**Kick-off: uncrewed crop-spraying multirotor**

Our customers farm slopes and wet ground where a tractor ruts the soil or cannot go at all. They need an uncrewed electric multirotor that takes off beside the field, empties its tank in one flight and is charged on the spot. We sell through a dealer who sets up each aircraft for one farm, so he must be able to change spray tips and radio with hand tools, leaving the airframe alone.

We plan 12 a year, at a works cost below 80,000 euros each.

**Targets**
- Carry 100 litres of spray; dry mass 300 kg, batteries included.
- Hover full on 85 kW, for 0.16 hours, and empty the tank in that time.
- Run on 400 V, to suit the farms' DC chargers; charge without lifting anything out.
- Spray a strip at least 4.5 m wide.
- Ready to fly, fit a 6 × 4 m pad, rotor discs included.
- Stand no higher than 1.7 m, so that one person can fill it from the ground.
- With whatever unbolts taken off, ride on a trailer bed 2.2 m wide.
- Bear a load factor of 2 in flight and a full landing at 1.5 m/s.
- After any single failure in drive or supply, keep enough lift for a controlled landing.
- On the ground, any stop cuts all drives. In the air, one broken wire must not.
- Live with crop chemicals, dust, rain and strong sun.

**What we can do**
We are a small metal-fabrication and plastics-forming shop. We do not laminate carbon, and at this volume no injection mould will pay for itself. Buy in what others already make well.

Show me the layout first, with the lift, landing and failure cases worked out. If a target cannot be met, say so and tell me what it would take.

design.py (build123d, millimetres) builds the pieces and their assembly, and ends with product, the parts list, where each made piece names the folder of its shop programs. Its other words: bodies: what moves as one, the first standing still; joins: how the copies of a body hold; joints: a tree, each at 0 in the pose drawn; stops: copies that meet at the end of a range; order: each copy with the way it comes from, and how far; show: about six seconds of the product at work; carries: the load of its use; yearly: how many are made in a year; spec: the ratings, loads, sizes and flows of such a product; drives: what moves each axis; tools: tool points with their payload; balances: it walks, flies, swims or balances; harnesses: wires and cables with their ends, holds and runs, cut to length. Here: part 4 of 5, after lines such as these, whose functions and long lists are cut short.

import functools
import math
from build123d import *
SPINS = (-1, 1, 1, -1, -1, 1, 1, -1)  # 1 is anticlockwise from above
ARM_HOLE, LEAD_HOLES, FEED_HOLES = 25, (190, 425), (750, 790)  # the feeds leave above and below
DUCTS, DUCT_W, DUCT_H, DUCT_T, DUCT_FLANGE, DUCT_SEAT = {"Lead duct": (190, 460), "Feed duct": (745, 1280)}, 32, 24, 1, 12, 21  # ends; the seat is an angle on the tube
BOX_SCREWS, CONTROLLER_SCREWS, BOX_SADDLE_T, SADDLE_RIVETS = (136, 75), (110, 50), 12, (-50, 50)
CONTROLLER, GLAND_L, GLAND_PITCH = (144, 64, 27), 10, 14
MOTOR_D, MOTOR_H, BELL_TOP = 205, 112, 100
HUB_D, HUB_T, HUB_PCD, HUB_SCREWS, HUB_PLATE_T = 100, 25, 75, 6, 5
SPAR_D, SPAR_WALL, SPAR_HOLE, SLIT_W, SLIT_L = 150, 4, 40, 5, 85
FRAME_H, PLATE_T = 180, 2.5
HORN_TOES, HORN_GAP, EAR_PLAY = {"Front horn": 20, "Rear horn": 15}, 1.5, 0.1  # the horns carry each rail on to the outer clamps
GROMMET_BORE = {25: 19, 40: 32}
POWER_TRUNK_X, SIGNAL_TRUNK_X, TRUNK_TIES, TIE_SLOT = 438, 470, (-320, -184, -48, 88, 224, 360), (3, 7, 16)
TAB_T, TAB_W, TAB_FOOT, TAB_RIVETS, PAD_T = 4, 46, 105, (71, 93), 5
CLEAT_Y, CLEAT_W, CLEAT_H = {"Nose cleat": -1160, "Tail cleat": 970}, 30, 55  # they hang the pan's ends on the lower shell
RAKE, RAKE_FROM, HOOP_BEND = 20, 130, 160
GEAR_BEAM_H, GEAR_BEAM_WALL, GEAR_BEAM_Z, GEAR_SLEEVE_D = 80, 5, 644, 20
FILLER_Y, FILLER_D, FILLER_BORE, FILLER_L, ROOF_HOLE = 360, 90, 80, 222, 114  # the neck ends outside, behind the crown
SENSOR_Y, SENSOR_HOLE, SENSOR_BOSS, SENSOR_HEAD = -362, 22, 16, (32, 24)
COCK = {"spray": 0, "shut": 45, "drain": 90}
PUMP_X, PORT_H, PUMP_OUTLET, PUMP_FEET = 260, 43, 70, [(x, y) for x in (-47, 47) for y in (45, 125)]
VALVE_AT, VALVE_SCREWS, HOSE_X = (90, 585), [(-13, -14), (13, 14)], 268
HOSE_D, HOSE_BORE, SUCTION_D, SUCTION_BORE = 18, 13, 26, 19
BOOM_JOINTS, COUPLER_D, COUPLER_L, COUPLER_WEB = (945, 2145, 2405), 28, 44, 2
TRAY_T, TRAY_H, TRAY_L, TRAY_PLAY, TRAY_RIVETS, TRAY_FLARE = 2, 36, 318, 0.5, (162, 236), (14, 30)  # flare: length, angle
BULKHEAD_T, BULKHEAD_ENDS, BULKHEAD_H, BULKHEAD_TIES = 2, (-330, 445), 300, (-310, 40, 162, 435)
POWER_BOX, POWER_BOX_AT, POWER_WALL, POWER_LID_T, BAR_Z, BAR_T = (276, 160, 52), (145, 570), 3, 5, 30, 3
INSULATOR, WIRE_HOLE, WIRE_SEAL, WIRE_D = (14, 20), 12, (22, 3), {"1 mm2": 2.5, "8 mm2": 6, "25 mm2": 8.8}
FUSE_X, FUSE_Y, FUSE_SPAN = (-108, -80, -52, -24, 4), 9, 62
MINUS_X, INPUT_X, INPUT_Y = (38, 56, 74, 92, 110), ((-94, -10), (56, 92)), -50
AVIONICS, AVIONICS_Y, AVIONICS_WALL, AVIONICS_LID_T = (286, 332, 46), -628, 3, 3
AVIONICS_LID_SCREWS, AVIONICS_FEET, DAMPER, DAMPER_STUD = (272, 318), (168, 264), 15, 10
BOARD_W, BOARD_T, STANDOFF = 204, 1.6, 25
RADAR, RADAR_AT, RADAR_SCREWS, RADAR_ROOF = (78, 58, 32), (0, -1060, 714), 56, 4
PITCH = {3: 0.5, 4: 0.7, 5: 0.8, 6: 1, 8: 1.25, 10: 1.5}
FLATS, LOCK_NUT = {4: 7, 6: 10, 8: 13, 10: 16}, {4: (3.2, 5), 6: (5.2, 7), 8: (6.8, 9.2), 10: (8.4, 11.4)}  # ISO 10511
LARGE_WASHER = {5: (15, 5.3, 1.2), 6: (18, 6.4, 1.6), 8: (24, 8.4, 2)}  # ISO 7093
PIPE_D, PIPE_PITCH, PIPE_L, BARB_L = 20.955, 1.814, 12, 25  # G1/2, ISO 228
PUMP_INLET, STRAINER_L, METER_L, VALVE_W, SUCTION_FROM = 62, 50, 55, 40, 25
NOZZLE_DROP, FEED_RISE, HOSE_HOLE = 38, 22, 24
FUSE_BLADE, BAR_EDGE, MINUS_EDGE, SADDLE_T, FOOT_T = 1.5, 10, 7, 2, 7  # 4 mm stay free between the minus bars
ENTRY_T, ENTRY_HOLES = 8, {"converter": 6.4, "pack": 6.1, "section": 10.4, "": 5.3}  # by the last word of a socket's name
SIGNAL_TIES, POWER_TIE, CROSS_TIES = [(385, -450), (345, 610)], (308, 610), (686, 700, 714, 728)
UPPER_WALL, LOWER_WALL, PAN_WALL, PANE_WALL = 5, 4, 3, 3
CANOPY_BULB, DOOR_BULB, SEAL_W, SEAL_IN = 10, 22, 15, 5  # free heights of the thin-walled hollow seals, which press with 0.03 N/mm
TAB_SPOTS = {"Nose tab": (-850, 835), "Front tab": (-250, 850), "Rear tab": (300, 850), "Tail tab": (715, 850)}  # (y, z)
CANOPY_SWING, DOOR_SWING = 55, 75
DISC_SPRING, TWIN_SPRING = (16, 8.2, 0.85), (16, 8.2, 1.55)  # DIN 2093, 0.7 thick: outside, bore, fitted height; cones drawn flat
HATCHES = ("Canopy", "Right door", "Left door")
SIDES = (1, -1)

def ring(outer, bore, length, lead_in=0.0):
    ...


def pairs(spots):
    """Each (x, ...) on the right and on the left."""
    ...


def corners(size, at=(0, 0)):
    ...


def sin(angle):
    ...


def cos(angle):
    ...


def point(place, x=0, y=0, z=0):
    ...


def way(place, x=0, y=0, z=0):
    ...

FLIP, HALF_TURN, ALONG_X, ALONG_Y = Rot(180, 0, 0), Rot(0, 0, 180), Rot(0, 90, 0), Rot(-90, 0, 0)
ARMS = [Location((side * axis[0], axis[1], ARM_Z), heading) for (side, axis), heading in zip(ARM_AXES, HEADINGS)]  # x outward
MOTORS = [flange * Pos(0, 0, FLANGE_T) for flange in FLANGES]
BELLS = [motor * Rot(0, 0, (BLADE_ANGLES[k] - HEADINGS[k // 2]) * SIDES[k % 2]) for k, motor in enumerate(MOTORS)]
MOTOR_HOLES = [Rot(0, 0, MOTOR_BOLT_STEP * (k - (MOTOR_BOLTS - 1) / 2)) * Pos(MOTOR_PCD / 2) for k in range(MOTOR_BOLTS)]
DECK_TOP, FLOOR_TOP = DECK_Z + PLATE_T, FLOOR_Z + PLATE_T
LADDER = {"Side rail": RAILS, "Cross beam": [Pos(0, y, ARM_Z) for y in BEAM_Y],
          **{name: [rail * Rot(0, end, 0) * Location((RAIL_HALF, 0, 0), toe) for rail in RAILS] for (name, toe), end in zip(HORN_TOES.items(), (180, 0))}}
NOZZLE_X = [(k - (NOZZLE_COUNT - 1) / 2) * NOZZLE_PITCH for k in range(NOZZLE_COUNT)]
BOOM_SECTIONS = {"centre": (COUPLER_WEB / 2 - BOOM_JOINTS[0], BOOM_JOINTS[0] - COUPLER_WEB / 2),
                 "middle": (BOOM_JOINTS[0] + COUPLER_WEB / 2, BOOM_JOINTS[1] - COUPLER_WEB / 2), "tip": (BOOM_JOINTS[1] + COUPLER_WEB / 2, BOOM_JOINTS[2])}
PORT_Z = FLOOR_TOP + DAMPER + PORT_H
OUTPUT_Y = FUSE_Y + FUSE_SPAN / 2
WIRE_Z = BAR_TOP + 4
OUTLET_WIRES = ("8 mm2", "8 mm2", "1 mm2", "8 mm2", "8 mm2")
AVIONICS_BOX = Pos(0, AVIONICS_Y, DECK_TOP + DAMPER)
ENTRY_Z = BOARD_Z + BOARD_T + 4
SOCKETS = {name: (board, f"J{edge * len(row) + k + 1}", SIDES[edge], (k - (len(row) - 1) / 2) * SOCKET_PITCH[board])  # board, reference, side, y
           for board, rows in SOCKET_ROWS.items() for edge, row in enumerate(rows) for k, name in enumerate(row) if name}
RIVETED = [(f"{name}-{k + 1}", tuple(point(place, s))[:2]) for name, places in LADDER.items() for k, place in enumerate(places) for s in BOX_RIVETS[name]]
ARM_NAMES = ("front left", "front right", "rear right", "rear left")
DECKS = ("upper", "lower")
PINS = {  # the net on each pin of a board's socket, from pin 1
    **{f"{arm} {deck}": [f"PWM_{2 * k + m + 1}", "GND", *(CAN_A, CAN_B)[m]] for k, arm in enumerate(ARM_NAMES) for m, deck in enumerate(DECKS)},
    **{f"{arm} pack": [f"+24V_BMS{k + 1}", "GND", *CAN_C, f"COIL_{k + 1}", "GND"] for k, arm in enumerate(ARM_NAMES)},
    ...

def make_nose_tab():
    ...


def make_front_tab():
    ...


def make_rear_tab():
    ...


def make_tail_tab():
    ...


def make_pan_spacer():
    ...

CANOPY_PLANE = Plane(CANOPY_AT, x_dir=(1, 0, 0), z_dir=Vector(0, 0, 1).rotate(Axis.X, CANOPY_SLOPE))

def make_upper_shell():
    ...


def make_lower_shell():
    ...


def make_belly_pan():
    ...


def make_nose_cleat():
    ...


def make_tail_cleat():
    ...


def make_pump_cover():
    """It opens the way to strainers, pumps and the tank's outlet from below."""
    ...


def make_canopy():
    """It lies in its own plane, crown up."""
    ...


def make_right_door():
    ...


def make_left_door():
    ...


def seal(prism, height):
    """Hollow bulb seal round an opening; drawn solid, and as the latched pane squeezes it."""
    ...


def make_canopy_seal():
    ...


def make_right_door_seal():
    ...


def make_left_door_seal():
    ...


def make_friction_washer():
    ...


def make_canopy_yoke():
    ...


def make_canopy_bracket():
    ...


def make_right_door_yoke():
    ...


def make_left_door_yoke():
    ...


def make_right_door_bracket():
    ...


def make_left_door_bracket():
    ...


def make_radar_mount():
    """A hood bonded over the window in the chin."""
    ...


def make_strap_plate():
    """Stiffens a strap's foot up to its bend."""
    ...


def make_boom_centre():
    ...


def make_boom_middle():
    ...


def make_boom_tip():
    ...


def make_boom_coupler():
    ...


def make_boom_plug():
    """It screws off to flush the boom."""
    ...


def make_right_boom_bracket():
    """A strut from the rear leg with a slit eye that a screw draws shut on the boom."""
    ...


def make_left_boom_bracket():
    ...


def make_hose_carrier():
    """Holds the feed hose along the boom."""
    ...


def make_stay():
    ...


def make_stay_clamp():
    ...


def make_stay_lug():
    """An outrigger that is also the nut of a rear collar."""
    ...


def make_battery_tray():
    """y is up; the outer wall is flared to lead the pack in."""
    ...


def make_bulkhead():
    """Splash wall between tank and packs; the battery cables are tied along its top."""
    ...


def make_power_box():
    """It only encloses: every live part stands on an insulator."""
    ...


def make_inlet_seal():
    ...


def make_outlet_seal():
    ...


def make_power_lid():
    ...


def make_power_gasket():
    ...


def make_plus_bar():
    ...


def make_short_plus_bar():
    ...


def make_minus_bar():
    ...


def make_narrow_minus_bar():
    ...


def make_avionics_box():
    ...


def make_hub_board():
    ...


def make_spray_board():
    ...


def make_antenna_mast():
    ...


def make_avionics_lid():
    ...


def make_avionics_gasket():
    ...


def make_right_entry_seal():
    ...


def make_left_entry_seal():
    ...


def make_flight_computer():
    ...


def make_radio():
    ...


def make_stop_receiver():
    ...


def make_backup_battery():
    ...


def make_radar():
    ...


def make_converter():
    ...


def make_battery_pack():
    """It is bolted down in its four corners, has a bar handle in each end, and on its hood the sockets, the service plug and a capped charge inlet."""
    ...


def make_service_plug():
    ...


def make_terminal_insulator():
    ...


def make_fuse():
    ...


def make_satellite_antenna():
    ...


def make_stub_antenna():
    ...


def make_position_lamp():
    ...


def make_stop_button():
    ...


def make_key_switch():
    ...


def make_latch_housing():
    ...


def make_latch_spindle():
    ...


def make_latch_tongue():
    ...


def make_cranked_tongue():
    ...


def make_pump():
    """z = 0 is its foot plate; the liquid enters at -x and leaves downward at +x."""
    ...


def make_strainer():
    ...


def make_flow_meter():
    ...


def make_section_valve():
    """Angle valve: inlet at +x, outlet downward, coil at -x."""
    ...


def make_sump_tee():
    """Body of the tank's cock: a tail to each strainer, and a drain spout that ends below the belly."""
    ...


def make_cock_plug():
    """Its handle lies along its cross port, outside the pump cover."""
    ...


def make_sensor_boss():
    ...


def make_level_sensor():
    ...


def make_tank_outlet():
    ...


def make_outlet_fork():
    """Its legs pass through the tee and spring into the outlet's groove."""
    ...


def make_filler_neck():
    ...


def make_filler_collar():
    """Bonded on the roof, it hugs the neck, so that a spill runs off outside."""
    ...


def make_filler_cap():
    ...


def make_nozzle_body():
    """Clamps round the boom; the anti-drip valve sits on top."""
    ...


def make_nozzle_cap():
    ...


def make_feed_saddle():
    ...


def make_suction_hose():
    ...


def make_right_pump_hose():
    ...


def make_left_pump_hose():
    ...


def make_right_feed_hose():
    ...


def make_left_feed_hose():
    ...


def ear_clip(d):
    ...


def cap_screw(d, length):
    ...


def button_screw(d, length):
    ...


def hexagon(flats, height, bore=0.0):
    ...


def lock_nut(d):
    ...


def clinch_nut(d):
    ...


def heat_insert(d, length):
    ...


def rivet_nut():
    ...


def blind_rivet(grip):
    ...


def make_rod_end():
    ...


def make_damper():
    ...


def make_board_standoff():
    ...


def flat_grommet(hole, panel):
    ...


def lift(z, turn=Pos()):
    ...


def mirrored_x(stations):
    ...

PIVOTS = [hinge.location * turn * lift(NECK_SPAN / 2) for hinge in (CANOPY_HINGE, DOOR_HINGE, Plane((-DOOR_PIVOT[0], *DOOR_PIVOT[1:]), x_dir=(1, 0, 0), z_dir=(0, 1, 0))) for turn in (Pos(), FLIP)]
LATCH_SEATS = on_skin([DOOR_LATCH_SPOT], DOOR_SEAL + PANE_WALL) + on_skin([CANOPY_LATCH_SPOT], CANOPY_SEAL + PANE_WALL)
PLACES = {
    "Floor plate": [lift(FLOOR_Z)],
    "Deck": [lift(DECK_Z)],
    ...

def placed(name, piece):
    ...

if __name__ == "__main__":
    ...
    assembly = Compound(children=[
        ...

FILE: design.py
        *placed("Strap plate", make_strap_plate()),  # Strap plate
        *placed("Strap screw", cap_screw(6, 16)),  # Strap screw
        *placed("Strap nut", clinch_nut(6)),  # Strap nut
        *placed("Filler neck", make_filler_neck()),  # Filler neck
        *placed("Filler cap", make_filler_cap()),  # Filler cap
        *placed("Filler collar", make_filler_collar()),  # Filler collar
        *placed("Sensor boss", make_sensor_boss()),  # Sensor boss
        *placed("Level sensor", make_level_sensor()),  # Level sensor
        *placed("Tank outlet", make_tank_outlet()),  # Tank outlet
        *placed("Sump tee", make_sump_tee()),  # Sump tee
        *placed("Cock plug", make_cock_plug()),  # Cock plug
        *placed("Outlet fork", make_outlet_fork()),  # Outlet fork
        *placed("Suction hose", make_suction_hose()),  # Suction hose
        *placed("Suction clip", ear_clip(SUCTION_D)),  # Suction clip
        *placed("Strainer", make_strainer()),  # Strainer
        *placed("Pump", make_pump()),  # Pump
        *placed("Damper", make_damper()),  # Damper
        *placed("Lower damper nut", lock_nut(4)),  # Lower damper nut
        *placed("Upper damper nut", lock_nut(4)),  # Upper damper nut
        *placed("Right pump hose", make_right_pump_hose()),  # Right pump hose
        *placed("Left pump hose", make_left_pump_hose()),  # Left pump hose
        *placed("Flow meter", make_flow_meter()),  # Flow meter
        *placed("Section valve", make_section_valve()),  # Section valve
        *placed("Valve screw", button_screw(4, 10)),  # Valve screw
        *placed("Right feed hose", make_right_feed_hose()),  # Right feed hose
        *placed("Left feed hose", make_left_feed_hose()),  # Left feed hose
        *placed("Hose clip", ear_clip(HOSE_D)),  # Hose clip
        *placed("Boom centre", make_boom_centre()),  # Boom centre
        *placed("Boom middle", make_boom_middle()),  # Boom middle
        *placed("Boom tip", make_boom_tip()),  # Boom tip
        *placed("Boom coupler", make_boom_coupler()),  # Boom coupler
        *placed("Boom plug", make_boom_plug()),  # Boom plug
        *placed("Right boom bracket", make_right_boom_bracket()),  # Right boom bracket
        *placed("Left boom bracket", make_left_boom_bracket()),  # Left boom bracket
        *placed("Bracket screw", button_screw(5, 25)),  # Bracket screw
        *placed("Eye screw", cap_screw(6, 25)),  # Eye screw
        *placed("Eye nut", lock_nut(6)),  # Eye nut
        *placed("Hose carrier", make_hose_carrier()),  # Hose carrier
        *placed("Feed saddle", make_feed_saddle()),  # Feed saddle
        *placed("Nozzle body", make_nozzle_body()),  # Nozzle body
        *placed("Nozzle cap", make_nozzle_cap()),  # Nozzle cap
        *placed("Stay clamp", make_stay_clamp()),  # Stay clamp
        *placed("Stay lug", make_stay_lug()),  # Stay lug
        *placed("Stay", make_stay()),  # Stay
        *placed("Rod end", make_rod_end()),  # Rod end
        *placed("Jam nut", hexagon(FLATS[6], 3.2, 6)),  # Jam nut
        *placed("Stay foot screw", cap_screw(6, 30)),  # Stay foot screw
        *placed("Stay top screw", cap_screw(6, 20)),  # Stay top screw
        *placed("Stay nut", lock_nut(6)),  # Stay nut
        *placed("Battery tray", make_battery_tray()),  # Battery tray
        *placed("Tray rivet", blind_rivet(PLATE_T + TRAY_T)),  # Tray rivet
        *placed("Bulkhead", make_bulkhead()),  # Bulkhead
        *placed("Battery pack", make_battery_pack()),  # Battery pack
        *placed("Service plug", make_service_plug()),  # Service plug
        *placed("Pack screw", cap_screw(6, 25)),  # Pack screw
        *placed("Pack nut", clinch_nut(6)),  # Pack nut
        *placed("Power box", make_power_box()),  # Power box
        *placed("Inlet seal", make_inlet_seal()),  # Inlet seal
        *placed("Outlet seal", make_outlet_seal()),  # Outlet seal
        *placed("Terminal insert", heat_insert(6, 8)),  # Terminal insert
        *placed("Terminal insulator", make_terminal_insulator()),  # Terminal insulator
        *placed("Lid insert", heat_insert(4, 8)),  # Lid insert
        *placed("Plus bar", make_plus_bar()),  # Plus bar
        *placed("Short plus bar", make_short_plus_bar()),  # Short plus bar
        *placed("Minus bar", make_minus_bar()),  # Minus bar
        *placed("Narrow minus bar", make_narrow_minus_bar()),  # Narrow minus bar
        *placed("Motor fuse", make_fuse()),  # Motor fuse
        *placed("Converter fuse", make_fuse()),  # Converter fuse
        *placed("Terminal screw", cap_screw(6, 12)),  # Terminal screw
        *placed("Power gasket", make_power_gasket()),  # Power gasket
        *placed("Power lid", make_power_lid()),  # Power lid
        *placed("Power lid screw", button_screw(4, 14)),  # Power lid screw
        *placed("Converter", make_converter()),  # Converter
        *placed("Unit screw", cap_screw(4, 10)),  # Unit screw
        *placed("Unit nut", clinch_nut(4)),  # Unit nut
        *placed("Avionics box", make_avionics_box()),  # Avionics box
        *placed("Board standoff", make_board_standoff()),  # Board standoff
        *placed("Hub board", make_hub_board()),  # Hub board
        *placed("Spray board", make_spray_board()),  # Spray board
        *placed("Board screw", cap_screw(3, 6)),  # Board screw
        *placed("Flight computer", make_flight_computer()),  # Flight computer
        *placed("Right entry seal", make_right_entry_seal()),  # Right entry seal
        *placed("Left entry seal", make_left_entry_seal()),  # Left entry seal
        *placed("Avionics gasket", make_avionics_gasket()),  # Avionics gasket
        *placed("Avionics lid", make_avionics_lid()),  # Avionics lid
        *placed("Avionics lid screw", button_screw(4, 14)),  # Avionics lid screw
        *placed("Radio", make_radio()),  # Radio
        *placed("Stop receiver", make_stop_receiver()),  # Stop receiver
        *placed("Backup battery", make_backup_battery()),  # Backup battery
        *placed("Antenna mast", make_antenna_mast()),  # Antenna mast
        *placed("Mast screw", button_screw(6, 16)),  # Mast screw
        *placed("Satellite antenna", make_satellite_antenna()),  # Satellite antenna
        *placed("Stub antenna", make_stub_antenna()),  # Stub antenna
        *placed("Antenna nut", hexagon(17, 4, 12)),  # Antenna nut
        *placed("Belly pan", make_belly_pan()),  # Belly pan
        *placed("Pan spacer", make_pan_spacer()),  # Pan spacer
        *placed("Pan screw", button_screw(5, 25)),  # Pan screw
        *placed("Pan nut", clinch_nut(5)),  # Pan nut
        *placed("Pan grommet", flat_grommet(ARM_HOLE, PAN_WALL)),  # Pan grommet
        *placed("Cover rivet nut", rivet_nut()),  # Cover rivet nut
        *placed("Pump cover", make_pump_cover()),  # Pump cover
        *placed("Cover screw", button_screw(5, 20)),  # Cover screw
        *placed("Radar mount", make_radar_mount()),  # Radar mount
        *placed("Radar", make_radar()),  # Radar
        *placed("Radar screw", cap_screw(4, 10)),  # Radar screw
        *placed("Nose tab", make_nose_tab()),  # Nose tab
        *placed("Front tab", make_front_tab()),  # Front tab
        *placed("Rear tab", make_rear_tab()),  # Rear tab
        *placed("Tail tab", make_tail_tab()),  # Tail tab
        *placed("Tab rivet", blind_rivet(PLATE_T + TAB_T)),  # Tab rivet
        *placed("Tab nut", clinch_nut(5)),  # Tab nut
        *placed("Tab pad", ring(22, 5.5, PAD_T)),  # Tab pad
        *placed("Tab screw", button_screw(5, 16)),  # Tab screw
        *placed("Lower shell", make_lower_shell()),  # Lower shell
        *placed("Shell rivet nut", rivet_nut()),  # Shell rivet nut
        *placed("Nose cleat", make_nose_cleat()),  # Nose cleat
        *placed("Tail cleat", make_tail_cleat()),  # Tail cleat
        *placed("Cleat insert", heat_insert(5, 8)),  # Cleat insert
        *placed("Cleat screw", button_screw(5, 12)),  # Cleat screw
        *placed("Stop button", make_stop_button()),  # Stop button
        *placed("Key switch", make_key_switch()),  # Key switch
        *placed("Switch nut", ring(28, 22, 6)),  # Switch nut
        *placed("Upper shell", make_upper_shell()),  # Upper shell
        *placed("Shell screw", button_screw(5, 20)),  # Shell screw
        *placed("Position lamp", make_position_lamp()),  # Position lamp
        *placed("Canopy", make_canopy()),  # Canopy
        *placed("Right door", make_right_door()),  # Right door
        *placed("Left door", make_left_door()),  # Left door
        *placed("Canopy seal", make_canopy_seal()),  # Canopy seal
        *placed("Canopy yoke", make_canopy_yoke()),  # Canopy yoke
        *placed("Canopy bracket", make_canopy_bracket()),  # Canopy bracket
        *placed("Right door seal", make_right_door_seal()),  # Right door seal
        *placed("Right door yoke", make_right_door_yoke()),  # Right door yoke
        *placed("Right door bracket", make_right_door_bracket()),  # Right door bracket
        *placed("Left door seal", make_left_door_seal()),  # Left door seal
        *placed("Left door yoke", make_left_door_yoke()),  # Left door yoke
        *placed("Left door bracket", make_left_door_bracket()),  # Left door bracket
        *placed("Friction washer", make_friction_washer()),  # Friction washer
        *placed("Pivot washer", ring(*LARGE_WASHER[8])),  # Pivot washer
        *placed("Twin spring", ring(*TWIN_SPRING)),  # Twin spring
        *placed("Pivot spring", ring(*DISC_SPRING)),  # Pivot spring
        *placed("Pivot screw", cap_screw(8, 55)),  # Pivot screw
        *placed("Pivot nut", lock_nut(8)),  # Pivot nut
        *placed("Latch housing", make_latch_housing()),  # Latch housing
        *placed("Latch spindle", make_latch_spindle()),  # Latch spindle
        *placed("Latch tongue", make_latch_tongue()),  # Latch tongue
        *placed("Cranked tongue", make_cranked_tongue()),  # Cranked tongue
        *placed("Latch nut", hexagon(22, 4, 18)),  # Latch nut
    ])


# ---- Bill of materials
ALLOY, SHEET = "aluminium 6061-T6", "aluminium 5052-H32"
BLACK, GREEN, SMOKE, NYLON = "#15171c paint", "#3aa63c paint", "#2b3a52 plastic", "black plastic"
MADE = [
    (ALLOY, "aluminium", ["Floor plate", "Deck", *LADDER, "Clamp half", "Horn clamp", "Arm sleeve", "Crush sleeve", "Pan spacer", "Rack upright", "Strap plate", "Avionics box", "Avionics lid", "Antenna mast"]),
    (ALLOY, BLACK, ["Front spar", "Rear spar", "Collar", "Arm", "Post", "Motor flange", "Hub plate", "Box saddle", "Arm box", "Skid", "Leg cap", "Gear beam", "Rack beam", "Gusset", "Gear sleeve", "Belly rack",
                    "Stay lug", "Stay clamp"]),
    (ALLOY, "#5c6166 paint", ["Stay"]),
    ("stainless steel 304", "stainless steel", ["Boom centre", "Boom middle", "Boom tip"]),
    (SHEET, "aluminium", [*TAB_SPOTS, "Tank strap", "Battery tray"]),
    (SHEET, BLACK, DUCTS),
    ("copper", "copper", ["Plus bar", "Short plus bar", "Minus bar", "Narrow minus bar"]),
    ("ABS", BLACK, ["Upper shell", "Belly pan", "Pump cover"]),
    ("ABS", GREEN, ["Lower shell"]),
    ("acrylic", SMOKE, HATCHES),
    ("HDPE", "white plastic", ["Tank"]),
    ("rubber EPDM", "black rubber", ["Tank pad", "Inlet seal", "Outlet seal"]),
    ("foam", "black rubber", ["Power gasket", "Avionics gasket", "Right entry seal", "Left entry seal"]),  # closed-cell EPDM
    ("phenolic laminate", "#9a8a55 plastic", ["Bulkhead"]),
    ("phenolic laminate", "#6b4a2b plastic", ["Friction washer"]),
    ("PC V0", "clear", ["Power lid"]),
    ("FR4", "green plastic", ["Hub board", "Spray board"]),
    ("PA12", NYLON, ["Power box"]),  # a flame-retardant V0 grade
    ("PA12", NYLON, ["Right boom bracket", "Left boom bracket", "Hose carrier", "Tank stop", "Radar mount", *CLEAT_Y, *[f"{hatch} {half}" for hatch in HATCHES for half in ("yoke", "bracket")]]),
]
# Through-bolts have nylon-insert nuts. Screws in tapped holes, inserts and sheet nuts have a nylon locking patch,
# and terminal and earth screws a captive spring washer, which the standard names leave out
STANDARD = {
    "ROD M10x320": ["Gear stud"], "ISO4017 M10x200": ["Clamp bolt"], "ISO4762 M10x170": ["Cross bolt"], "ISO4762 M8x55": ["Pivot screw"], "ISO4762 M8x45": ["Collar screw", "Hub screw"],
    "ISO4762 M8x20": ["Motor bolt"], "ISO4762 M6x30": ["Stay foot screw"], "ISO4762 M6x25": ["Pack screw", "Eye screw"], "ISO4762 M6x20": ["Stay top screw"],
    "ISO4762 M6x16": ["Strap screw", "Stop screw"], "ISO4762 M6x12": ["Terminal screw"], "ISO4762 M4x60": ["Box screw"], "ISO4762 M4x10": ["Unit screw", "Radar screw", "Controller screw"],
    "ISO4762 M3x6": ["Board screw"], "ISO7380 M6x16": ["Upright screw", "Mast screw"], "ISO7380 M5x30": ["Pad screw"], "ISO7380 M5x25": ["Bracket screw", "Pan screw"],
    "ISO7380 M5x20": ["Shell screw", "Cover screw"], "ISO7380 M5x16": ["Tab screw"], "ISO7380 M5x12": ["Cleat screw"], "ISO7380 M5x8": ["Earth screw"], "ISO7380 M4x14": ["Power lid screw", "Avionics lid screw"],
    "ISO7380 M4x10": ["Valve screw"], "ISO2338 4x6": ["Key pin"], "ISO10511 M4": ["Lower damper nut", "Upper damper nut"],
    "ISO7040 M10": ["Clamp nut", "Cross nut", "Gear nut"], "ISO7040 M8": ["Collar nut", "Pivot nut"], "ISO7040 M6": ["Stay nut", "Eye nut"], "ISO4035 M6": ["Jam nut"],
    "CLINCH M6": ["Strap nut", "Stop nut", "Pack nut"], "CLINCH M5": ["Pan nut", "Tab nut", "Earth nut"], "CLINCH M4": ["Unit nut"],
    "INSERT M6x8": ["Terminal insert"], "INSERT M5x8": ["Cleat insert"], "INSERT M4x8": ["Lid insert"],
}


def thread(male, d, start, end, pitch=None):
    return {"male": male, "d": d, "pitch": pitch or PITCH[d], "from": list(start), "to": list(end)}


def tapped(d, spots, top, bottom, pitch=None):
    return [thread(False, d, (x, y, top), (x, y, bottom), pitch) for x, y, *_ in spots]


def stud(d, top, bottom, pitch=None):
    return [thread(True, d, (0, 0, top), (0, 0, bottom), pitch)]


def bought(name, material, finish, grams, threads=None, **more):
    return {"bought": name, "material": material, "finish": finish, "grams": grams, **({"threads": threads} if threads else {}), **more}


CENTRE = [(0, 0)]
MOTOR = "brushless outrunner motor 205 x 112, 400 V, 10 KV, 60 N m, 85 N m peak"
PACK = "lithium-ion battery pack 400 V 5 kWh with BMS protection, thermistors, insulation monitor, 125 A fuse, contactor, precharge, service plug and capped DC charge inlet"
RIVET = "blind rivet 4.8 x 10, dome, aluminium, grip 4 to 6"
HOSE = "reinforced EPDM spray hose 13 x 18, 10 bar"
LATCH = "sealed quarter-turn cam latch 18 mm with wing knob and 0.5 N m detent"
TANK_COCK = "fork-lock selector valve, spray, shut and drain with detents, 26 mm socket, 19 mm tails, FKM seals"
BOUGHT = {
    "Motor base": bought(MOTOR, "aluminium", BLACK, 750, tapped(8, [p.position for p in MOTOR_HOLES], 0, 16)),
    "Motor stator": bought(MOTOR, "electrical steel", "steel", 1750),
    "Motor winding": bought(MOTOR, "copper", "copper", 950),
    "Motor bell": bought(MOTOR, "aluminium", BLACK, 1250, tapped(8, [p.position for p in PolarLocations(HUB_PCD / 2, HUB_SCREWS)], MOTOR_H, MOTOR_H - 19)),
    "Motor magnets": bought(MOTOR, "neodymium", "nickel", 700),
    "Motor shaft": bought(MOTOR, "steel", "steel", 320),
    "Motor lock nut": bought(MOTOR, "steel", "steel", 28),
    "Bearing outer ring": bought(MOTOR, "steel", "steel", 76),
    "Bearing inner ring": bought(MOTOR, "steel", "steel", 50),
    "Clockwise rotor": bought("carbon propeller 63 x 22 inch, two blades, clockwise", "carbon fibre", "#26272b plastic", 900),
    "Anticlockwise rotor": bought("carbon propeller 63 x 22 inch, two blades, anticlockwise", "carbon fibre", "#26272b plastic", 900),
    "Motor controller": bought("sealed sensorless motor controller IP67, 600 V 120 A, with glands and isolated PWM and CAN inputs", "aluminium", NYLON, 850, tapped(4, corners(CONTROLLER_SCREWS), CONTROLLER[2], CONTROLLER[2] - 8)),
    "Battery pack": bought(PACK, "aluminium", "#39424e paint", 27400),
    "Service plug": bought(PACK, "PA6", "#e8731a plastic", 100),
    "Terminal insulator": bought("busbar standoff insulator M6 x 20, male-female, 1000 V, glass polyester V0 with brass inserts", "PBT-GF30 V0", "#a3271c plastic", 12,
                                 stud(6, 0, -7) + tapped(6, CENTRE, INSULATOR[1], INSULATOR[1] - 11)),
    "Motor fuse": bought("bolt-down fuse 500 V DC 63 A", "ceramic", "white plastic", 45),
    "Converter fuse": bought("bolt-down fuse 500 V DC 10 A", "ceramic", "white plastic", 45),
    "Converter": bought("potted isolated DC converter 400 V to 24 V, 240 W", "aluminium", "aluminium", 520),
    "Flight computer": bought("flight controller 5 V 3 W with three IMUs, barometer, compass, two supply inputs, eight PWM outputs and three CAN ports", "aluminium", "#b8352b paint", 95),
    "Radio": bought("sealed control radio 24 V 5 W with CAN and a stop relay", "aluminium", "aluminium", 160),
    "Stop receiver": bought("sealed radio stop receiver 24 V 1 W with relay contact and built-in antenna", "ASA", "#d8b21c plastic", 70),
    "Backup battery": bought("sealed lithium-ion backup battery 22 V 3 Ah with protection, thermistor and built-in 1 A charger for 24 V", "PC", "#2c5fb0 plastic", 360),
    "Satellite antenna": bought("RTK GNSS receiver puck 5 V with CAN", "ASA", "white plastic", 70, stud(6, 0, -10)),
    "Stub antenna": bought("through-hole stub antenna with SMA socket", "ASA", "#b9b4b0 plastic", 45, stud(12, 0, 14, 1)),
    "Antenna nut": bought("panel nut M12 x 1", "brass", "nickel", 4, tapped(12, CENTRE, 0, 4, 1)),
    "Radar": bought("radar altimeter 24 GHz, 24 V 2 W with CAN", "ASA", "#3c4048 plastic", 110, tapped(4, pairs([(RADAR_SCREWS / 2, 0)]), RADAR[2], RADAR[2] - 8)),
    "Position lamp": bought("oval push-in LED marker lamp 24 V 1 W in a rubber body", "rubber", "#6f7780 plastic", 25),
    "Stop button": bought("emergency stop button 22 mm, 40 mm head, twist release, 1 NC, screw terminals", "PA6", "red plastic", 45, stud(22, -0.5, -14, 1.5)),
    "Key switch": bought("panel key switch 22 mm, maintained, 1 NO, screw terminals", "PA6", "chrome", 55, stud(22, -0.5, -14, 1.5)),
    "Switch nut": bought("panel ring nut M22 x 1.5", "PA6", "grey plastic", 3, tapped(22, CENTRE, 0, 6, 1.5)),
    "Pump": bought("diaphragm pump 24 V 60 W, 6 l/min at 3 bar, with bypass", "PP", NYLON, 1700, [thread(False, PIPE_D, (-PUMP_INLET, 0, PORT_H), (PIPE_L + 2 - PUMP_INLET, 0, PORT_H), PIPE_PITCH)]),
    "Strainer": bought("line strainer 50 mesh with screw-off bowl, G1/2 to 19 mm hose", "PP", "grey plastic", 60, stud(PIPE_D, 0, -PIPE_L, PIPE_PITCH)),
    "Flow meter": bought("turbine flow meter 5 V, G1/2 to 13 mm hose", "PP", NYLON, 60, stud(PIPE_D, 0, -PIPE_L, PIPE_PITCH)),
    "Section valve": bought("angle solenoid valve 24 V 8 W, G1/2 to 13 mm hose", "PP", NYLON, 190, [thread(False, PIPE_D, (VALVE_W / 2, 0, 0), (VALVE_W / 2 - PIPE_L - 1, 0, 0), PIPE_PITCH), *tapped(4, VALVE_SCREWS, -GEAR_BEAM_H / 2, 9 - GEAR_BEAM_H / 2)]),
    "Tank outlet": bought("spin-weld tank outlet with a 26 mm plug and two FKM O-rings", "HDPE", "white plastic", 16),
    "Sump tee": bought(TANK_COCK, "PP", NYLON, 75),
    "Cock plug": bought(TANK_COCK, "PP", NYLON, 40),
    "Sensor boss": bought("spin-weld tank boss G1/2", "HDPE", "white plastic", 15, tapped(PIPE_D, CENTRE, SENSOR_BOSS, 0, PIPE_PITCH)),
    "Level sensor": bought("capacitive level probe 5 V, 390 mm, G1/2 with FKM seal", "PP", NYLON, 90, stud(PIPE_D, 0, -PIPE_L, PIPE_PITCH)),
    "Outlet fork": bought("stainless fork clip 2.5 mm for a 26 mm plug", "stainless steel", "steel", 5),
    "Strap liner": bought("self-adhesive EPDM sponge strip 30 x 15, cut to length", "EPDM foam", "black rubber", 20),
    "Wear pad": bought("hollow EPDM D fender 70 x 55, cut to length and drilled", "rubber EPDM", "black rubber", 420),
    "Pad washer": bought("large washer ISO7093 M5, 15 x 1.2, zinc steel", "zinc steel", "zinc steel", 1.5),
    "Stop washer": bought("large washer ISO7093 M6, 18 x 1.6, zinc steel", "zinc steel", "zinc steel", 2.8),
    "Pivot washer": bought("large washer ISO7093 M8, 24 x 2, zinc steel", "zinc steel", "zinc steel", 6.2),
    "Filler neck": bought("spin-weld extended filler neck 90 mm", "HDPE", "white plastic", 300, stud(FILLER_D, FILLER_L, FILLER_L - 21, 4)),
    "Filler collar": bought("self-adhesive EPDM pipe collar 140 mm for a 90 mm pipe", "rubber EPDM", "black rubber", 22),
    "Filler cap": bought("vented tank cap 90 mm with liner", "HDPE", NYLON, 62, tapped(FILLER_D, CENTRE, -18, 0, 4)),
    "Suction hose": bought("reinforced EPDM suction hose 19 x 26", "rubber EPDM", "black rubber", 40, flexible=True),
    **{f"{hand} {kind} hose": bought(HOSE, "rubber EPDM", "black rubber", grams, flexible=True) for hand in ("Right", "Left") for kind, grams in (("pump", 120), ("feed", 225))},
    "Suction clip": bought("stainless ear hose clip 26 mm", "stainless steel", "steel", 5),
    "Hose clip": bought("stainless ear hose clip 18 mm", "stainless steel", "steel", 4),
    "Boom coupler": bought("compression union for 20 mm tube with FKM O-rings", "stainless steel", NYLON, 90),
    "Boom plug": bought("compression end cap for 20 mm tube with FKM O-ring", "PP", NYLON, 8),
    "Feed saddle": bought("clamp-on boom inlet 20 mm with 13 mm tail and O-ring", "PP", NYLON, 18),
    "Nozzle body": bought("clamp-on wet boom nozzle body 20 mm with FKM anti-drip valve and O-ring", "acetal (POM)", NYLON, 32),
    "Nozzle cap": bought("nozzle cap with ceramic flat-fan tip 110-025, 1 l/min at 3 bar", "acetal (POM)", "#c2472b plastic", 9, tapped(16, CENTRE, 10, 0, 1.5)),
    "Rod end": bought("rod end M6 male, bore 6", "stainless steel", "steel", 20, stud(6, 14, 36)),
    "Damper": bought("rubber buffer mount 15 x 15 M4, two studs 10 mm", "rubber", "black rubber", 8, stud(4, 0, -DAMPER_STUD) + stud(4, DAMPER, DAMPER + DAMPER_STUD)),
    "Board standoff": bought("hex standoff M3 x 25, male-female", "brass", "nickel", 4, stud(3, 0, -5) + tapped(3, CENTRE, STANDOFF, STANDOFF - 8)),
    "Saddle washer": bought("saddle washer M10 for 150 mm tube", "aluminium", "aluminium", 3),
    **{name: bought(RIVET, "aluminium", "aluminium", 1.2, set=True) for name in ("Floor rivet", "Deck rivet", "Tray rivet", "Saddle rivet")},
    **{name: bought("blind rivet 4.8 x 12, dome, aluminium, grip 6 to 8", "aluminium", "aluminium", 1.3, set=True) for name in ("Tab rivet", "Rack rivet")},
    **{name: bought("blind rivet nut M5, flat head, sheet 3-5.5, steel", "zinc steel", "zinc steel", 2.2, tapped(5, CENTRE, -9, -14.5)) for name in ("Skid rivet nut", "Shell rivet nut", "Cover rivet nut")},
    **{name: bought(f"rubber grommet for a {hole} mm hole, bore {GROMMET_BORE[hole]}", "rubber", "black rubber", 4, flexible=True) for name, hole in (("Spar grommet", SPAR_HOLE), ("Deck grommet", SPAR_HOLE), ("Arm grommet", ARM_HOLE), ("Pan grommet", ARM_HOLE))},
    "Tie mount": bought("bond-on cable tie mount", "PA6", NYLON, 3),
    "Tab pad": bought("rubber washer 22 x 5.5 x 6", "rubber EPDM", "black rubber", 2.5),  # drawn squeezed by a sixth; it lets the shell grow in the sun
    "Canopy seal": bought(f"self-adhesive hollow EPDM bulb seal {SEAL_W} x {CANOPY_BULB}, cut to length", "rubber EPDM", "black rubber", 50),
    **{f"{hand} door seal": bought(f"self-adhesive hollow EPDM bulb seal {SEAL_W} x {DOOR_BULB}, cut to length", "rubber EPDM", "black rubber", 110) for hand in ("Right", "Left")},
    "Pivot spring": bought("disc spring DIN 2093, 16 x 8.2 x 0.7, 580 N", "spring steel", "blackened steel", 1),
    "Twin spring": bought("disc spring DIN 2093, 16 x 8.2 x 0.7, two nested, 1160 N", "spring steel", "blackened steel", 2),
    "Latch housing": bought(LATCH, "zinc", BLACK, 28, stud(18, 0, -20, 1)),
    "Latch spindle": bought(LATCH, "steel", BLACK, 25),
    "Latch tongue": bought(LATCH, "steel", "zinc steel", 24),
    "Latch nut": bought(LATCH, "steel", "zinc steel", 5, tapped(18, CENTRE, 0, 4, 1)),
    "Cranked tongue": bought(LATCH, "steel", "zinc steel", 25),
}
BOUGHT["Nozzle body"]["threads"] = stud(16, -NOZZLE_DROP, 13 - NOZZLE_DROP, 1.5)
BLACK_SCREWS = ("Shell screw", "Tab screw", "Pan screw", "Cleat screw", "Cover screw", "Box screw", "Controller screw", "Motor bolt", "Hub screw", "Collar screw")


def each(name, share=0, of=1):
    """The copies of a piece, or one of several equal shares of them."""
    count = len(PLACES[name]) // of
    return [f"{name}-{share * count + k + 1}" for k in range(count)]


def joined(how, many, *few):
    """Joins the copies of a piece, in equal shares, to the copies of other pieces."""
    hosts = [copy for name in few for copy in each(name)]
    return [[copy, host, how] for k, host in enumerate(hosts) for copy in each(many, k, len(hosts))]

def boom_section_at(x):
    section = next(name for name, (start, end) in BOOM_SECTIONS.items() if start < abs(x) < end)
    return f"Boom {section}-{1 + (x < 0 and section != 'centre')}"


# Aluminium is TIG welded, the tank's fittings are spin welded, and glue is epoxy on metal and acrylic adhesive on plastics.
JOINS = [
    [*each("Front spar"), "weld"], [*each("Rear spar"), "weld"],
    *[[a, b, "weld"] for a in each("Cross beam") for b in each("Side rail")], *[join for horn in HORN_TOES for join in joined("weld", horn, "Side rail")],
    *[[a, b, "weld"] for a in ("Gear beam-1", "Rack beam-1") for b in each("Skid")],
    *[[gusset, f"Skid-{k % 2 + 1}", "weld"] for k, gusset in enumerate(each("Gusset"))],
    *joined("weld", "Gusset", "Gear beam", "Rack beam"), *joined("weld", "Gear sleeve", "Gear beam", "Rack beam"), *joined("weld", "Leg cap", "Skid"),
    *joined("weld", "Arm", "Post"), *joined("weld", "Motor flange", "Post"), *[join for name in ("Filler neck", "Tank outlet", "Sensor boss") for join in joined("weld", name, "Tank")],
    *joined("clamp", "Collar", "Front spar", "Rear spar"), *joined("clamp", "Stay clamp", "Boom middle"), *joined("clamp", "Feed saddle", "Boom middle"),
    *[[nozzle, boom_section_at(x), "clamp"] for nozzle, x in zip(each("Nozzle body"), NOZZLE_X)],
    *joined("glue", "Arm sleeve", "Arm"), *joined("glue", "Crush sleeve", "Arm"), *[join for name in DUCTS for join in joined("glue", name, "Arm")],
    *[[pin, sleeve, "press"] for pin, sleeve in zip(each("Key pin"), each("Arm sleeve")[::2])],
    *joined("glue", "Box saddle", "Arm"), *joined("glue", "Tie mount", "Arm"), *joined("glue", "Tank pad", "Deck"), *joined("glue", "Battery tray", "Bulkhead"),
    *joined("glue", "Radar mount", "Belly pan"), *joined("glue", "Tab pad", *TAB_SPOTS), *joined("glue", "Strap liner", "Tank strap"), *joined("glue", "Filler collar", "Upper shell"),
    *[join for name in ("Inlet seal", "Outlet seal", "Power gasket") for join in joined("glue", name, "Power box")], *joined("glue", "Avionics gasket", "Avionics box"),
    *[[f"{hand} entry seal-{k + 1}", host, "glue"] for hand in ("Right", "Left") for k, host in enumerate(("Avionics box-1", "Avionics gasket-1"))],
    *joined("glue", "Flight computer", "Avionics box"), *[join for name in ("Radio", "Stop receiver", "Backup battery") for join in joined("glue", name, "Avionics lid")],  # reclosable mushroom tape
    *joined("glue", "Hose carrier", "Boom centre"), *[join for hand in ("Right", "Left") for join in joined("clamp", f"{hand} boom bracket", "Boom centre")],
    *[[coupler, boom_section_at(x + end * COUPLER_L), "clamp"] for coupler, x in zip(each("Boom coupler"), mirrored_x(BOOM_JOINTS[:2])) for end in SIDES],
    *joined("clamp", "Boom plug", "Boom tip"),
    *[[f"{hatch} {name}-1", f"{host}-1", "glue"] for hatch in HATCHES for name, host in (("yoke", hatch), ("bracket", "Upper shell"), ("seal", "Upper shell"))],
    *[join for name in CLEAT_Y for join in joined("glue", name, "Lower shell")],
    *joined("press", "Terminal insert", "Power box"), *joined("press", "Lid insert", "Power box"), *joined("press", "Cleat insert", *CLEAT_Y),  # knurled and melted in
    *[join for name in ("Strap nut", "Stop nut", "Pack nut", "Unit nut", "Earth nut") for join in joined("press", name, "Deck")],
    *joined("press", "Pan nut", "Floor plate"), *joined("press", "Tab nut", *TAB_SPOTS), *joined("snap", "Position lamp", "Upper shell"),
    *joined("crimp", "Skid rivet nut", "Skid"), *joined("crimp", "Shell rivet nut", "Lower shell"), *joined("crimp", "Cover rivet nut", "Belly pan"),  # their folded collars are left off
    *[[rivet, tube, "stake"] for name in ("Floor rivet", "Deck rivet") for rivet, (tube, _) in zip(each(name), RIVETED)],
    *joined("stake", "Tray rivet", "Deck"), *joined("stake", "Tab rivet", *TAB_SPOTS), *joined("stake", "Rack rivet", "Rack beam"), *joined("stake", "Saddle rivet", "Arm"),
    *joined("snap", "Spar grommet", "Front spar", "Rear spar"), *joined("snap", "Deck grommet", "Deck"), *joined("snap", "Arm grommet", "Arm"), *joined("snap", "Pan grommet", "Belly pan"),
    *joined("clamp", "Outlet fork", "Tank outlet"), *joined("press", "Tank outlet", "Sump tee"),  # a push fit on O-rings, locked by the fork
    # Hoses are pushed over barbs and clipped
    *joined("press", "Suction hose", "Sump tee"), *joined("press", "Suction hose", "Strainer"), *joined("crimp", "Suction clip", "Suction hose"),
    *[[f"{hand} {kind} hose-1", f"{tail}-{k + 1}", "press"] for k, hand in enumerate(("Right", "Left"))
      for kind, tail in (("pump", "Pump"), ("pump", "Flow meter"), ("feed", "Section valve"), ("feed", "Feed saddle"))],
    *joined("crimp", "Hose clip", "Right pump hose", "Right feed hose", "Left pump hose", "Left feed hose"),
]

# ---- What moves
ROTOR_NAMES = [f"{arm} {deck} rotor" for arm in ARM_NAMES for deck in DECKS]
PROPELLERS = [f"{'Anticlockwise' if spin > 0 else 'Clockwise'} rotor-{SPINS[:k + 1].count(spin)}" for k, spin in enumerate(SPINS)]
MOTOR_FIXED = ("Motor base", "Motor stator", "Motor winding", "Bearing outer ring")
MOTOR_TURNING = ("Motor bell", "Motor magnets", "Motor shaft", "Motor lock nut", "Bearing inner ring")
LATCHES = {"right latch": "right door", "left latch": "left door", "right catch": "canopy", "left catch": "canopy"}
SWINGS = (CANOPY_SWING, DOOR_SWING, DOOR_SWING)
BODIES = {
    "airframe": ["Floor plate-1"],
    **{name: [PROPELLERS[k], *[copy for piece in (*MOTOR_TURNING, "Hub plate", "Hub screw") for copy in each(piece, k, 8)]] for k, name in enumerate(ROTOR_NAMES)},
    "canopy": ["Canopy-1", "Canopy yoke-1", *each("Latch housing", 1, 2), *each("Latch nut", 1, 2)],
    **{door.lower(): [f"{door}-1", f"{door} yoke-1", f"Latch housing-{k + 1}", f"Latch nut-{k + 1}"] for k, door in enumerate(HATCHES[1:])},
    **{name: [spindle, tongue] for name, spindle, tongue in zip(LATCHES, each("Latch spindle"), each("Latch tongue") + each("Cranked tongue"))},
    "cock": ["Cock plug-1"],
}


def hinge(name, carrier, place, **more):
    return {"name": name, "type": "hinge", "on": carrier, "moves": name, "at": list(place.position), "axis": list(way(place, z=1)), **more}


JOINTS = [
    *[hinge(name, "airframe", Pos(point(motor, z=MOTOR_H / 2))) for name, motor in zip(ROTOR_NAMES, MOTORS)],
    *[hinge(hatch.lower(), "airframe", PIVOTS[2 * k], range=[0, SWINGS[k]], holds_by=[f"Friction washer-{2 * k + 1}", f"{hatch} yoke-1"],
            after={name: 90 for name, carrier in LATCHES.items() if carrier == hatch.lower()}) for k, hatch in enumerate(HATCHES)],
    *[hinge(name, hatch, place * hand, range=[0, 90], holds_by=[housing, spindle])
      for (name, hatch), housing, spindle, place, hand in zip(LATCHES.items(), each("Latch housing"), each("Latch spindle"), LATCH_SEATS, (FLIP, Pos()) * 2)],
    hinge("cock", "airframe", lift(PORT_Z), range=[COCK["spray"], COCK["drain"]], holds_by=["Sump tee-1", "Cock plug-1"]),
]


# ---- Order of assembly
ABOVE, BELOW = (0, 0, 1), (0, 0, -1)


def put(copies, source=ABOVE, travel=60):
    return {"put": [copies] if isinstance(copies, str) else copies, "from": [round(v, 6) for v in source], "travel": travel}


def fit(name, travel=30, share=0, of=1, source=ABOVE):
    """Steps that bring a piece's copies in, each from the side that source names in its own frame."""
    steps = {}
    for copy in each(name, share, of):
        direction = way(PLACES[name][int(copy.rpartition("-")[2]) - 1], *source)
        steps.setdefault(tuple(round(v, 4) for v in direction), put([], direction, travel))["put"].append(copy)
    return list(steps.values())


def swung_in(copies, *moves):
    """A way in of several straight moves, given from the place outward."""
    return {"put": copies, "path": [[round(v, 3) for v in move] for move in moves]}


def group(name, first, *steps):
    return {"group": name, "steps": [{"put": [first] if isinstance(first, str) else first}, *steps]}


def spar_steps(k, name):
    """A welded spar slides in with its outer clamps, whose ears enter the horns."""
    return [group(name.lower(), f"{name}-{1 + k}", put(f"{name}-{2 - k}", (1, 0, 0)), *fit("Horn clamp", 100, k, 2, (0, 1, 0)),
                  put(each("Clamp half", k, 4), BELOW, 100), put(each("Clamp half", 2 + k, 4), travel=100), *fit("Spar grommet", 30, k, 2)),
            swung_in([f"@{name.lower()}"], (0, -35 * SIDES[k], 0), (0, 0, 200))]


def arm_steps(k):
    n, outward = k + 1, way(ARMS[k], 1)
    drives = []
    for m in (2 * k, 2 * k + 1):
        away = way(MOTORS[m], z=1)
        drives += [*fit("Box saddle", 30, m, 8), *fit("Saddle rivet", 15, m, 8), put(f"@controller {m + 1}", away), *fit("Box screw", 65, m, 8),
                   put([copy for piece in MOTOR_FIXED + MOTOR_TURNING for copy in each(piece, m, 8)], away), *fit("Motor bolt", 25, 2 * m, 16), *fit("Motor bolt", 25, 2 * m + 1, 16)]
    return [
        group(f"post {n}", f"Post-{n}", put(f"Arm-{n}", -outward, 100), *fit("Motor flange", 30, k, 4)),
        *[group(f"controller {m + 1}", f"Arm box-{m + 1}", *fit("Motor controller", 50, m, 8, BELOW), *fit("Controller screw", 30, m, 8)) for m in (2 * k, 2 * k + 1)],
        group(f"arm {n}", f"@post {n}", put(f"Arm sleeve-{2 * k + 1}", -outward, 300), *fit("Key pin", 10, k, 4), *fit("Crush sleeve", 160, k, 4), put(f"Arm sleeve-{2 * n}", -outward),
              *fit("Arm grommet", 30, k, 4), *fit("Tie mount", 20, k, 4), *drives),
        put(f"Collar-{2 * n}", outward), put(f"Collar-{2 * n - 1}", outward), put(f"@arm {n}", outward, 300),
    ]


def boom_steps():
    """The boom is built from the middle outward. Nozzle bodies and saddles hinge open, but slide on shut here."""
    beads = ("Nozzle body", "Right boom bracket", "Left boom bracket", "Hose carrier", "Boom coupler", "Feed saddle", "Stay clamp", "Boom plug")
    row = [(place.position.X, copy) for name in beads for place, copy in zip(PLACES[name], each(name))]
    row += [(side * BOOM_SECTIONS[name][0], copy) for name in ("middle", "tip") for side, copy in zip(SIDES, each(f"Boom {name}"))]
    return [put(copy, (math.copysign(1, x), 0, 0), 1200) for x, copy in sorted(row, key=lambda bead: abs(bead[0]))]


def hose_steps(*hoses):
    return [step for k, name in enumerate(hoses) for step in ({"put": each(name), "in_place": "threaded"}, {"put": each("Hose clip", k, len(hoses)), "along": f"{name}-1"})]


def power_box_steps(k):
    inside = ("Inlet seal", "Outlet seal", "Terminal insert", "Lid insert", "Terminal insulator", "Plus bar", "Short plus bar", "Minus bar", "Narrow minus bar", "Motor fuse", "Converter fuse", "Terminal screw", "Power gasket")
    return [group(f"power box {k + 1}", f"Power box-{k + 1}", *[step for name in inside for step in fit(name, 60, k, 2)]), put(f"@power box {k + 1}", travel=200)]


ORDER = [
    group("ladder", "Side rail-1", put(each("Cross beam"), (-1, 0, 0)), put("Side rail-2", (-1, 0, 0)), *[step for horn in HORN_TOES for step in fit(horn, source=(1, 0, 0))]),
    {"put": ["Floor plate-1"]}, *fit("Pan nut"), put(each("Rack upright"), BELOW), *fit("Upright screw", 30, 0, 2), put(each("Stub antenna"), BELOW), *fit("Antenna nut"),
    put("@ladder"), *fit("Floor rivet"), put(each("Damper")[:8]), put(each("Lower damper nut")[:8], BELOW),
    group("pumps", ["Sump tee-1", "Cock plug-1"], *fit("Suction hose"), *[step for k in range(4) for step in fit("Suction clip", 140, k, 4)], *fit("Strainer", source=BELOW), *fit("Pump", source=(1, 0, 0))),
    put("@pumps", travel=200), put(each("Upper damper nut")[:8]),
    *spar_steps(0, "Front spar"), *spar_steps(1, "Rear spar"),
    group("deck", "Deck-1", *fit("Strap nut"), *fit("Stop nut"), *fit("Pack nut"), *fit("Unit nut"), *fit("Earth nut"), *fit("Earth screw"), *fit("Deck grommet"),
          put(each("Damper")[8:]), put(each("Lower damper nut")[8:], BELOW),
          *fit("Antenna mast"), *fit("Mast screw"), *fit("Satellite antenna"), put([copy for name in TAB_SPOTS for copy in each(name)], BELOW), *fit("Tab nut", 10), *fit("Tab rivet"), *fit("Tab pad")),
    put("@deck", travel=200), *fit("Clamp bolt", 220), *fit("Clamp nut"), *fit("Deck rivet"),
    *[step for k in range(4) for step in arm_steps(k)],
    *fit("Saddle washer", 10), *fit("Cross bolt", 190), *fit("Cross nut"), *fit("Stay lug", source=(1, 0, 0)), *fit("Collar screw", 50), *fit("Collar nut", 20),
    *fit("Tank pad"), *fit("Tank stop"), *fit("Stop washer", 60), *fit("Stop screw", 80),
    group("tank", "Tank-1", *fit("Filler neck"), put("Tank outlet-1", BELOW), *fit("Sensor boss"), *fit("Level sensor", 420)), put("@tank", travel=250),
    put("Outlet fork-1", (0, -1, 0)), *fit("Strap liner"), put(each("Tank strap"), travel=450), *fit("Strap plate"), *fit("Strap screw"),
    group("pan", "Belly pan-1", *fit("Pan spacer"), *fit("Pan grommet"), *fit("Cover rivet nut"), *fit("Radar mount"), put("Radar-1", BELOW), *fit("Radar screw")),
    put("@pan", BELOW, 200), *fit("Pan screw"),
    group("gear", "Skid-1", put(["Gear beam-1", "Rack beam-1"], (-1, 0, 0)), put("Skid-2", (-1, 0, 0)), *fit("Gusset", source=(-1, -1, 0)), *fit("Leg cap"), *fit("Gear sleeve", 110),
          *fit("Skid rivet nut"), *fit("Wear pad", source=BELOW), *fit("Pad washer", 60), *fit("Pad screw", 80)),
    put("@gear", BELOW, 150), *fit("Gear stud", 340), *fit("Gear nut"),
    group("rack", "Belly rack-1", *fit("Section valve", 50), *fit("Valve screw"), *fit("Flow meter")),
    put("@rack", BELOW, 100), *fit("Upright screw", 30, 1, 2), *fit("Rack rivet"),
    group("boom", "Boom centre-1", *boom_steps(), put(each("Nozzle cap"), BELOW, 20)),
    put("@boom", (0, -cos(RAKE), -sin(RAKE)), 100),
    *fit("Bracket screw"), *fit("Eye screw"), *fit("Eye nut", 12),
    *[step for k in range(2) for step in (group(f"stay {k + 1}", f"Stay-{k + 1}", *fit("Jam nut", 20, k, 2), *fit("Rod end", 40, k, 2, BELOW)), put(f"@stay {k + 1}", (0, -1, 0), 20))],
    *fit("Stay foot screw", 35), *fit("Stay top screw", 22), *fit("Stay nut", 12),
    *hose_steps("Right pump hose", "Right feed hose", "Left pump hose", "Left feed hose"), put("Pump cover-1", BELOW, 40), *fit("Cover screw"),
    put(each("Battery tray")), *fit("Tray rivet"), put(each("Bulkhead"), travel=450), *power_box_steps(0), *power_box_steps(1), *fit("Converter"), *fit("Unit screw", 60),
    *fit("Avionics box"), put(each("Upper damper nut")[8:]), *fit("Board standoff", 60), *fit("Flight computer", 60), *fit("Hub board"), *fit("Spray board"), *fit("Board screw"),
    put(["Right entry seal-1", "Left entry seal-1"]), *[put(copy, BELOW, 60) for name in DUCTS for copy in each(name)],
    *[put([pack, plug], travel=400) for pack, plug in zip(each("Battery pack"), each("Service plug"))], *fit("Pack screw", 260),
    *fit("Power lid"), *fit("Power lid screw"), put(["Right entry seal-2", "Left entry seal-2"]),
    *fit("Avionics gasket"), *fit("Avionics lid"), *fit("Avionics lid screw"), *fit("Radio"), *fit("Stop receiver"), *fit("Backup battery"),
    group("lower shell", "Lower shell-1", *fit("Shell rivet nut"), *fit("Stop button", 60), *fit("Key switch", 60), *fit("Switch nut", 50),
          *[put(f"{name}-1", (0, -math.copysign(1, y), 0)) for name, y in CLEAT_Y.items()], *fit("Cleat insert")),
    put("@lower shell", travel=700), *fit("Tab screw"), *fit("Cleat screw"),
    group("cabin", "Upper shell-1", *fit("Position lamp"),
          *[step for hatch, out in zip(HATCHES, (CANOPY_PLANE.z_dir, Vector(1, 0, 0), Vector(-1, 0, 0))) for step in (put(f"{hatch} seal-1", out), put(f"{hatch} bracket-1", -out), put(f"{hatch} yoke-1", (Vector(BELOW) - out).normalized()))],
          put(each("Friction washer"), BELOW), *fit("Pivot washer", 10), *fit("Twin spring"), *fit("Pivot spring"), *fit("Pivot screw", 60), *fit("Pivot nut", 12),
          put("Canopy-1", CANOPY_PLANE.z_dir), put("Right door-1", (1, 0, 0)), put("Left door-1", (-1, 0, 0)),
          *[put([f"Latch {part}-{k + 1}" for part in ("housing", "spindle")], way(place, z=1), 40) for k, place in enumerate(LATCH_SEATS)],
          *fit("Latch nut"), *fit("Latch tongue", source=BELOW), *fit("Cranked tongue", source=BELOW)),
    put("@cabin", travel=700), *fit("Shell screw"), *fit("Filler collar", 120), *fit("Filler cap"),
    *[put(propeller, way(bell, z=1), 40) for propeller, bell in zip(PROPELLERS, BELLS)], *fit("Hub plate"), *fit("Hub screw", 50),
]


# ---- Electrics
# Rail      Source                                  Current         Loads
# 400 V A1  front right pack, 356 to 454 V, 125 A   54 A in hover   rotors 1 and 6 (63 A fuses) and the right converter (10 A)
# 400 V A2  rear right pack                         the same        rotors 3 and 8
# 400 V B1  front left pack                         the same        rotors 2 and 5 and the left converter
# 400 V B2  rear left pack                          the same        rotors 4 and 7
# 24 V      either converter, through a diode       10 A            spray board (pumps 2.5 A, valves 0.33 A each), hold channel, stop receiver, backup charger, 5 V B
# KEYED     backup battery, through the key switch  2 A             stop loop; with the key off nothing draws on the battery
# 24 V AV   the 24 V rail or KEYED, through diodes  2 A             pack monitors, radio, radar, lamps and 5 V A, each on a fuse of its own
# 5 V A, B  two step-down converters                3 A each        one input of the flight computer each, and one fused GNSS receiver
# A pack feeds two opposite rotors of opposite spin, so the aircraft stays level without it and no other pack takes over its bus.
# Each motor has three 6 mm2 leads to its sensorless controller, which also brakes it: 31 A from the bus in hover, 79 A for seconds
# from an empty pack; the fuses bear 125% for an hour. The buses float. Motors and controllers are earthed to a stud on the deck for each arm.
# Each controller has a cable of its own with PWM, ground and a stub of CAN A (upper) or B (lower), at 250 kbit/s. Either signal sets its speed,
# and the two leave the computer by different plugs. CAN C links packs, GNSS, radar, radio and the spray board, which switches pumps and
# valves and reads flow meters and level sensor.
# Each contactor coil has a fuse of its own and two feeds. The stop loop runs through key switch, stop button and the radio's relay.
# The hold channel, which the computer closes only while airborne, runs through the stop receiver's relay. On the ground any stop cuts
# all drives; in the air a broken feed makes the computer land, and the pilot's stop opens both relays.
HARNESSES = []
STAND_OUT = {"Micro-Fit": 8, "JST": 3.5, "SB175": 55, "M8": 30, "M12": 40, "Superseal": 20, "SMA": 14, "ring": 11, "ferrule": 5, "lead": 0}
AFT, FORE, RIGHT, LEFT = (0, 1, 0), (0, -1, 0), (1, 0, 0), (-1, 0, 0)
CORE_COLOURS = ("white", "brown", "green", "yellow", "grey", "pink")  # DIN 47100
PACK_AMPS, FEED_AMPS, PHASE_AMPS = 62, 34, 41  # in hover, from an empty pack
EARTH_WIRE = "2.5 mm2 silicone 600 V green-yellow"
SOCKET_Z = point(AVIONICS_BOX, z=ENTRY_Z).Z
TERMINAL_Z, TRUNK_Z, BULKHEAD_TIE_Z = DECK_TOP + WIRE_Z, DECK_TOP + 9, DECK_TOP + BULKHEAD_H - 20
LABELLED = "by a label and the length of its branch"
FRAME_BUILT, FITTED_OUT, LID_SHUT = each("Gear nut")[-1], each("Pack screw")[-1], "Backup battery-1"
BUSES = ("A", "B")  # fed by the right and by the left packs
CAN_CABLE = "4x0.25 screened cable"


def poles(box, outlet):
    return (1, f"+400V_{BUSES[box]}_F{outlet + 1}", "red"), (2, f"0V_{BUSES[box]}{1 + outlet // 3}", "black")


class Loom:
    """A harness. Plain (x, y, z) places are those of the right side; free lengths are measured along the way."""

    def __init__(self, name, after, side=1):
        self.side, self.stations, self.entries = side, {}, {}
        self.plan = {"name": name[0].upper() + name[1:], "after": after, "ends": {}, "holds": {}, "runs": [], "wires": [], "cables": []}
        HARNESSES.append(self.plan)

    def here(self, p):
        return p if isinstance(p, Vector) else Vector(self.side * p[0], *p[1:])

    def listed(self, p):
        return [round(v, 3) for v in self.here(p)]

    def end(self, name, copy, by, at, out, row=None, **more):
        """A plug or terminal, placed in its piece's own frame."""
        piece, _, number = copy.rpartition("-")
        place = PLACES[piece][int(number) - 1]
        at, out = point(place, *at), way(place, *out)
        self.plan["ends"][name] = {"on": copy, "by": by, "at": self.listed(at), "out": self.listed(out), **({"row": self.listed(way(place, *row))} if row else {}), **more}
        self.stations[name] = (at + out * STAND_OUT[by.split()[0]], out)
        return name

    def socket(self, name):
        owner, reference, side, y = SOCKETS[name]
        self.plan["ends"][name] = {"board": f"{owner}-1", "ref": reference, "out": [side, 0, 0], "keyed": LABELLED, "after": FITTED_OUT}
        self.stations[name] = (Vector(side * (BOARD_W / 2 + 1 + STAND_OUT["Micro-Fit"]), PLACES[owner][0].position.Y + y, SOCKET_Z), Vector(side, 0, 0))
        if not name.endswith("link"):
            self.entries[name] = [(AVIONICS[0] / 2 + x, self.stations[name][0].Y, SOCKET_Z) for x in (-ENTRY_T, ENTRY_T / 2)]
        return name

    def lug(self, name, copy, at, out, seal):
        """A ring terminal in a power box, crimped on once its wire is through the seal that holds it."""
        self.end(name, copy, "ring M6", at, out, ABOVE, after=FITTED_OUT, fitted_in_place=True)
        barrel = self.stations[name][0]
        gate = Vector(barrel.X, POWER_BOX_AT[1] + out[1] * (POWER_BOX[1] + WIRE_SEAL[1]) / 2, TERMINAL_Z)
        self.plan["runs"].append([name, math.ceil(abs(gate.Y - barrel.Y)), self.hold(f"{name} seal", gate, out, by=seal, after=FITTED_OUT)])
        return f"{name} seal", gate

    def inline(self, name, other, by, at):
        """A plug pair at which an arm's harness parts from this one and goes on inboard."""
        for loom, mate, out in ((self, other, RIGHT), (other, self, LEFT)):
            loom.plan["ends"][name] = {"by": by, "at": self.listed(at), "out": self.listed(out), "row": list(AFT), "mates": f"{mate.plan['name']}.{name}", "keyed": LABELLED}
            loom.stations[name] = (self.here(at) + self.here(out) * STAND_OUT[by.split()[0]], self.here(out))
        return name

    def hold(self, name, at, along, **by):
        """A tie, a tape or a breakout; runs arrive and leave in the direction along."""
        self.plan["holds"][name] = {**by, "at": self.listed(at), "along": self.listed(along)}
        self.stations[name] = (self.here(at), self.here(along).normalized())
        return name

    def run(self, start, *via, cover=None, slack=0, into=False):
        *points, end = *self.entries.get(start, ()), *via
        (first, leaving), (last, arriving) = self.stations[start], self.stations[end]
        path = [first, *map(self.here, points), last]
        ways = [leaving, *[(b - a).normalized() for a, b in zip(path, path[2:])], -arriving if into or end in self.plan["ends"] else arriving]
        length = sum(Edge.make_bezier(a, a + u * 0.4 * (b - a).length, b - v * 0.4 * (b - a).length, b).length for a, b, u, v in zip(path, path[1:], ways, ways[1:]))
        self.plan["runs"].append({"via": [start, math.ceil(length + 0.1) + slack, *map(self.listed, points), end], **({"cover": cover} if cover else {})})

    def trunk(self, x, stations, along):
        """A braided stretch, tied to the deck's bridges."""
        ties = [self.hold(f"tie {k + 1}", (x, y, TRUNK_Z), along, tie="Deck-1") for k, y in enumerate(stations)]
        for a, b in zip(ties, ties[1:]):
            self.run(a, b, cover="orange braid" if x == POWER_TRUNK_X else "braid")
        return ties[0], ties[-1]

    def wire(self, net, start, end, size, amps):
        self.plan["wires"].append([net, start, end, size, amps])

    def cable(self, kind, socket, end, amps=0.05, pins=None, start=None):
        pins = pins or [pin for pin, net in enumerate(PINS[socket], 1) if net]
        self.plan["cables"].append({"kind": kind, "from": start or socket, "to": end,
                                    "cores": [[PINS[socket][pin - 1], str(k + 1 if start else pin), str(k + 1), CORE_COLOURS[k], amps] for k, pin in enumerate(pins)]})

    def feeder(self, box, outlet, load, gather, amps):
        """A fused pair from one outlet of a power box; that of the far box is tied down where it crosses the deck."""
        if SIDES[box] != self.side:
            self.run(self.hold("cross tie", (0, CROSS_TIES[(4, 0, 3, 1).index(outlet)], TRUNK_Z), RIGHT, tie="Deck-1"), gather, cover="orange braid")
            gather = "cross tie"
        joint = self.stations[gather][0]
        fuse = f"Converter fuse-{box + 1}" if outlet == 2 else f"Motor fuse-{4 * box + outlet + (outlet < 2)}"
        terminals = ((fuse, (0, FUSE_SPAN / 2, FUSE_BLADE)), (f"{('Minus', 'Narrow minus')[outlet // 3]} bar-{box + 1}", (MINUS_X[outlet], OUTPUT_Y, BAR_T)))
        for (pin, net, colour), (copy, at) in zip(poles(box, outlet), terminals):
            seal, gate = self.lug(f"{load} {colour}", copy, at, AFT, f"Outlet seal-{box + 1}")
            corner = [Vector(gate.X + self.side * 30, joint.Y - 3, joint.Z) + (Vector(0, 0, 14) if gather == "cross tie" else Vector(0, -12, 14))] * (abs(joint.X - gate.X) > 70)
            self.run(seal, *corner, gather)
            self.wire(net, f"{load} {colour}.1", f"{load}.{pin}", f"{OUTLET_WIRES[outlet]} silicone 600 V {colour}", amps)
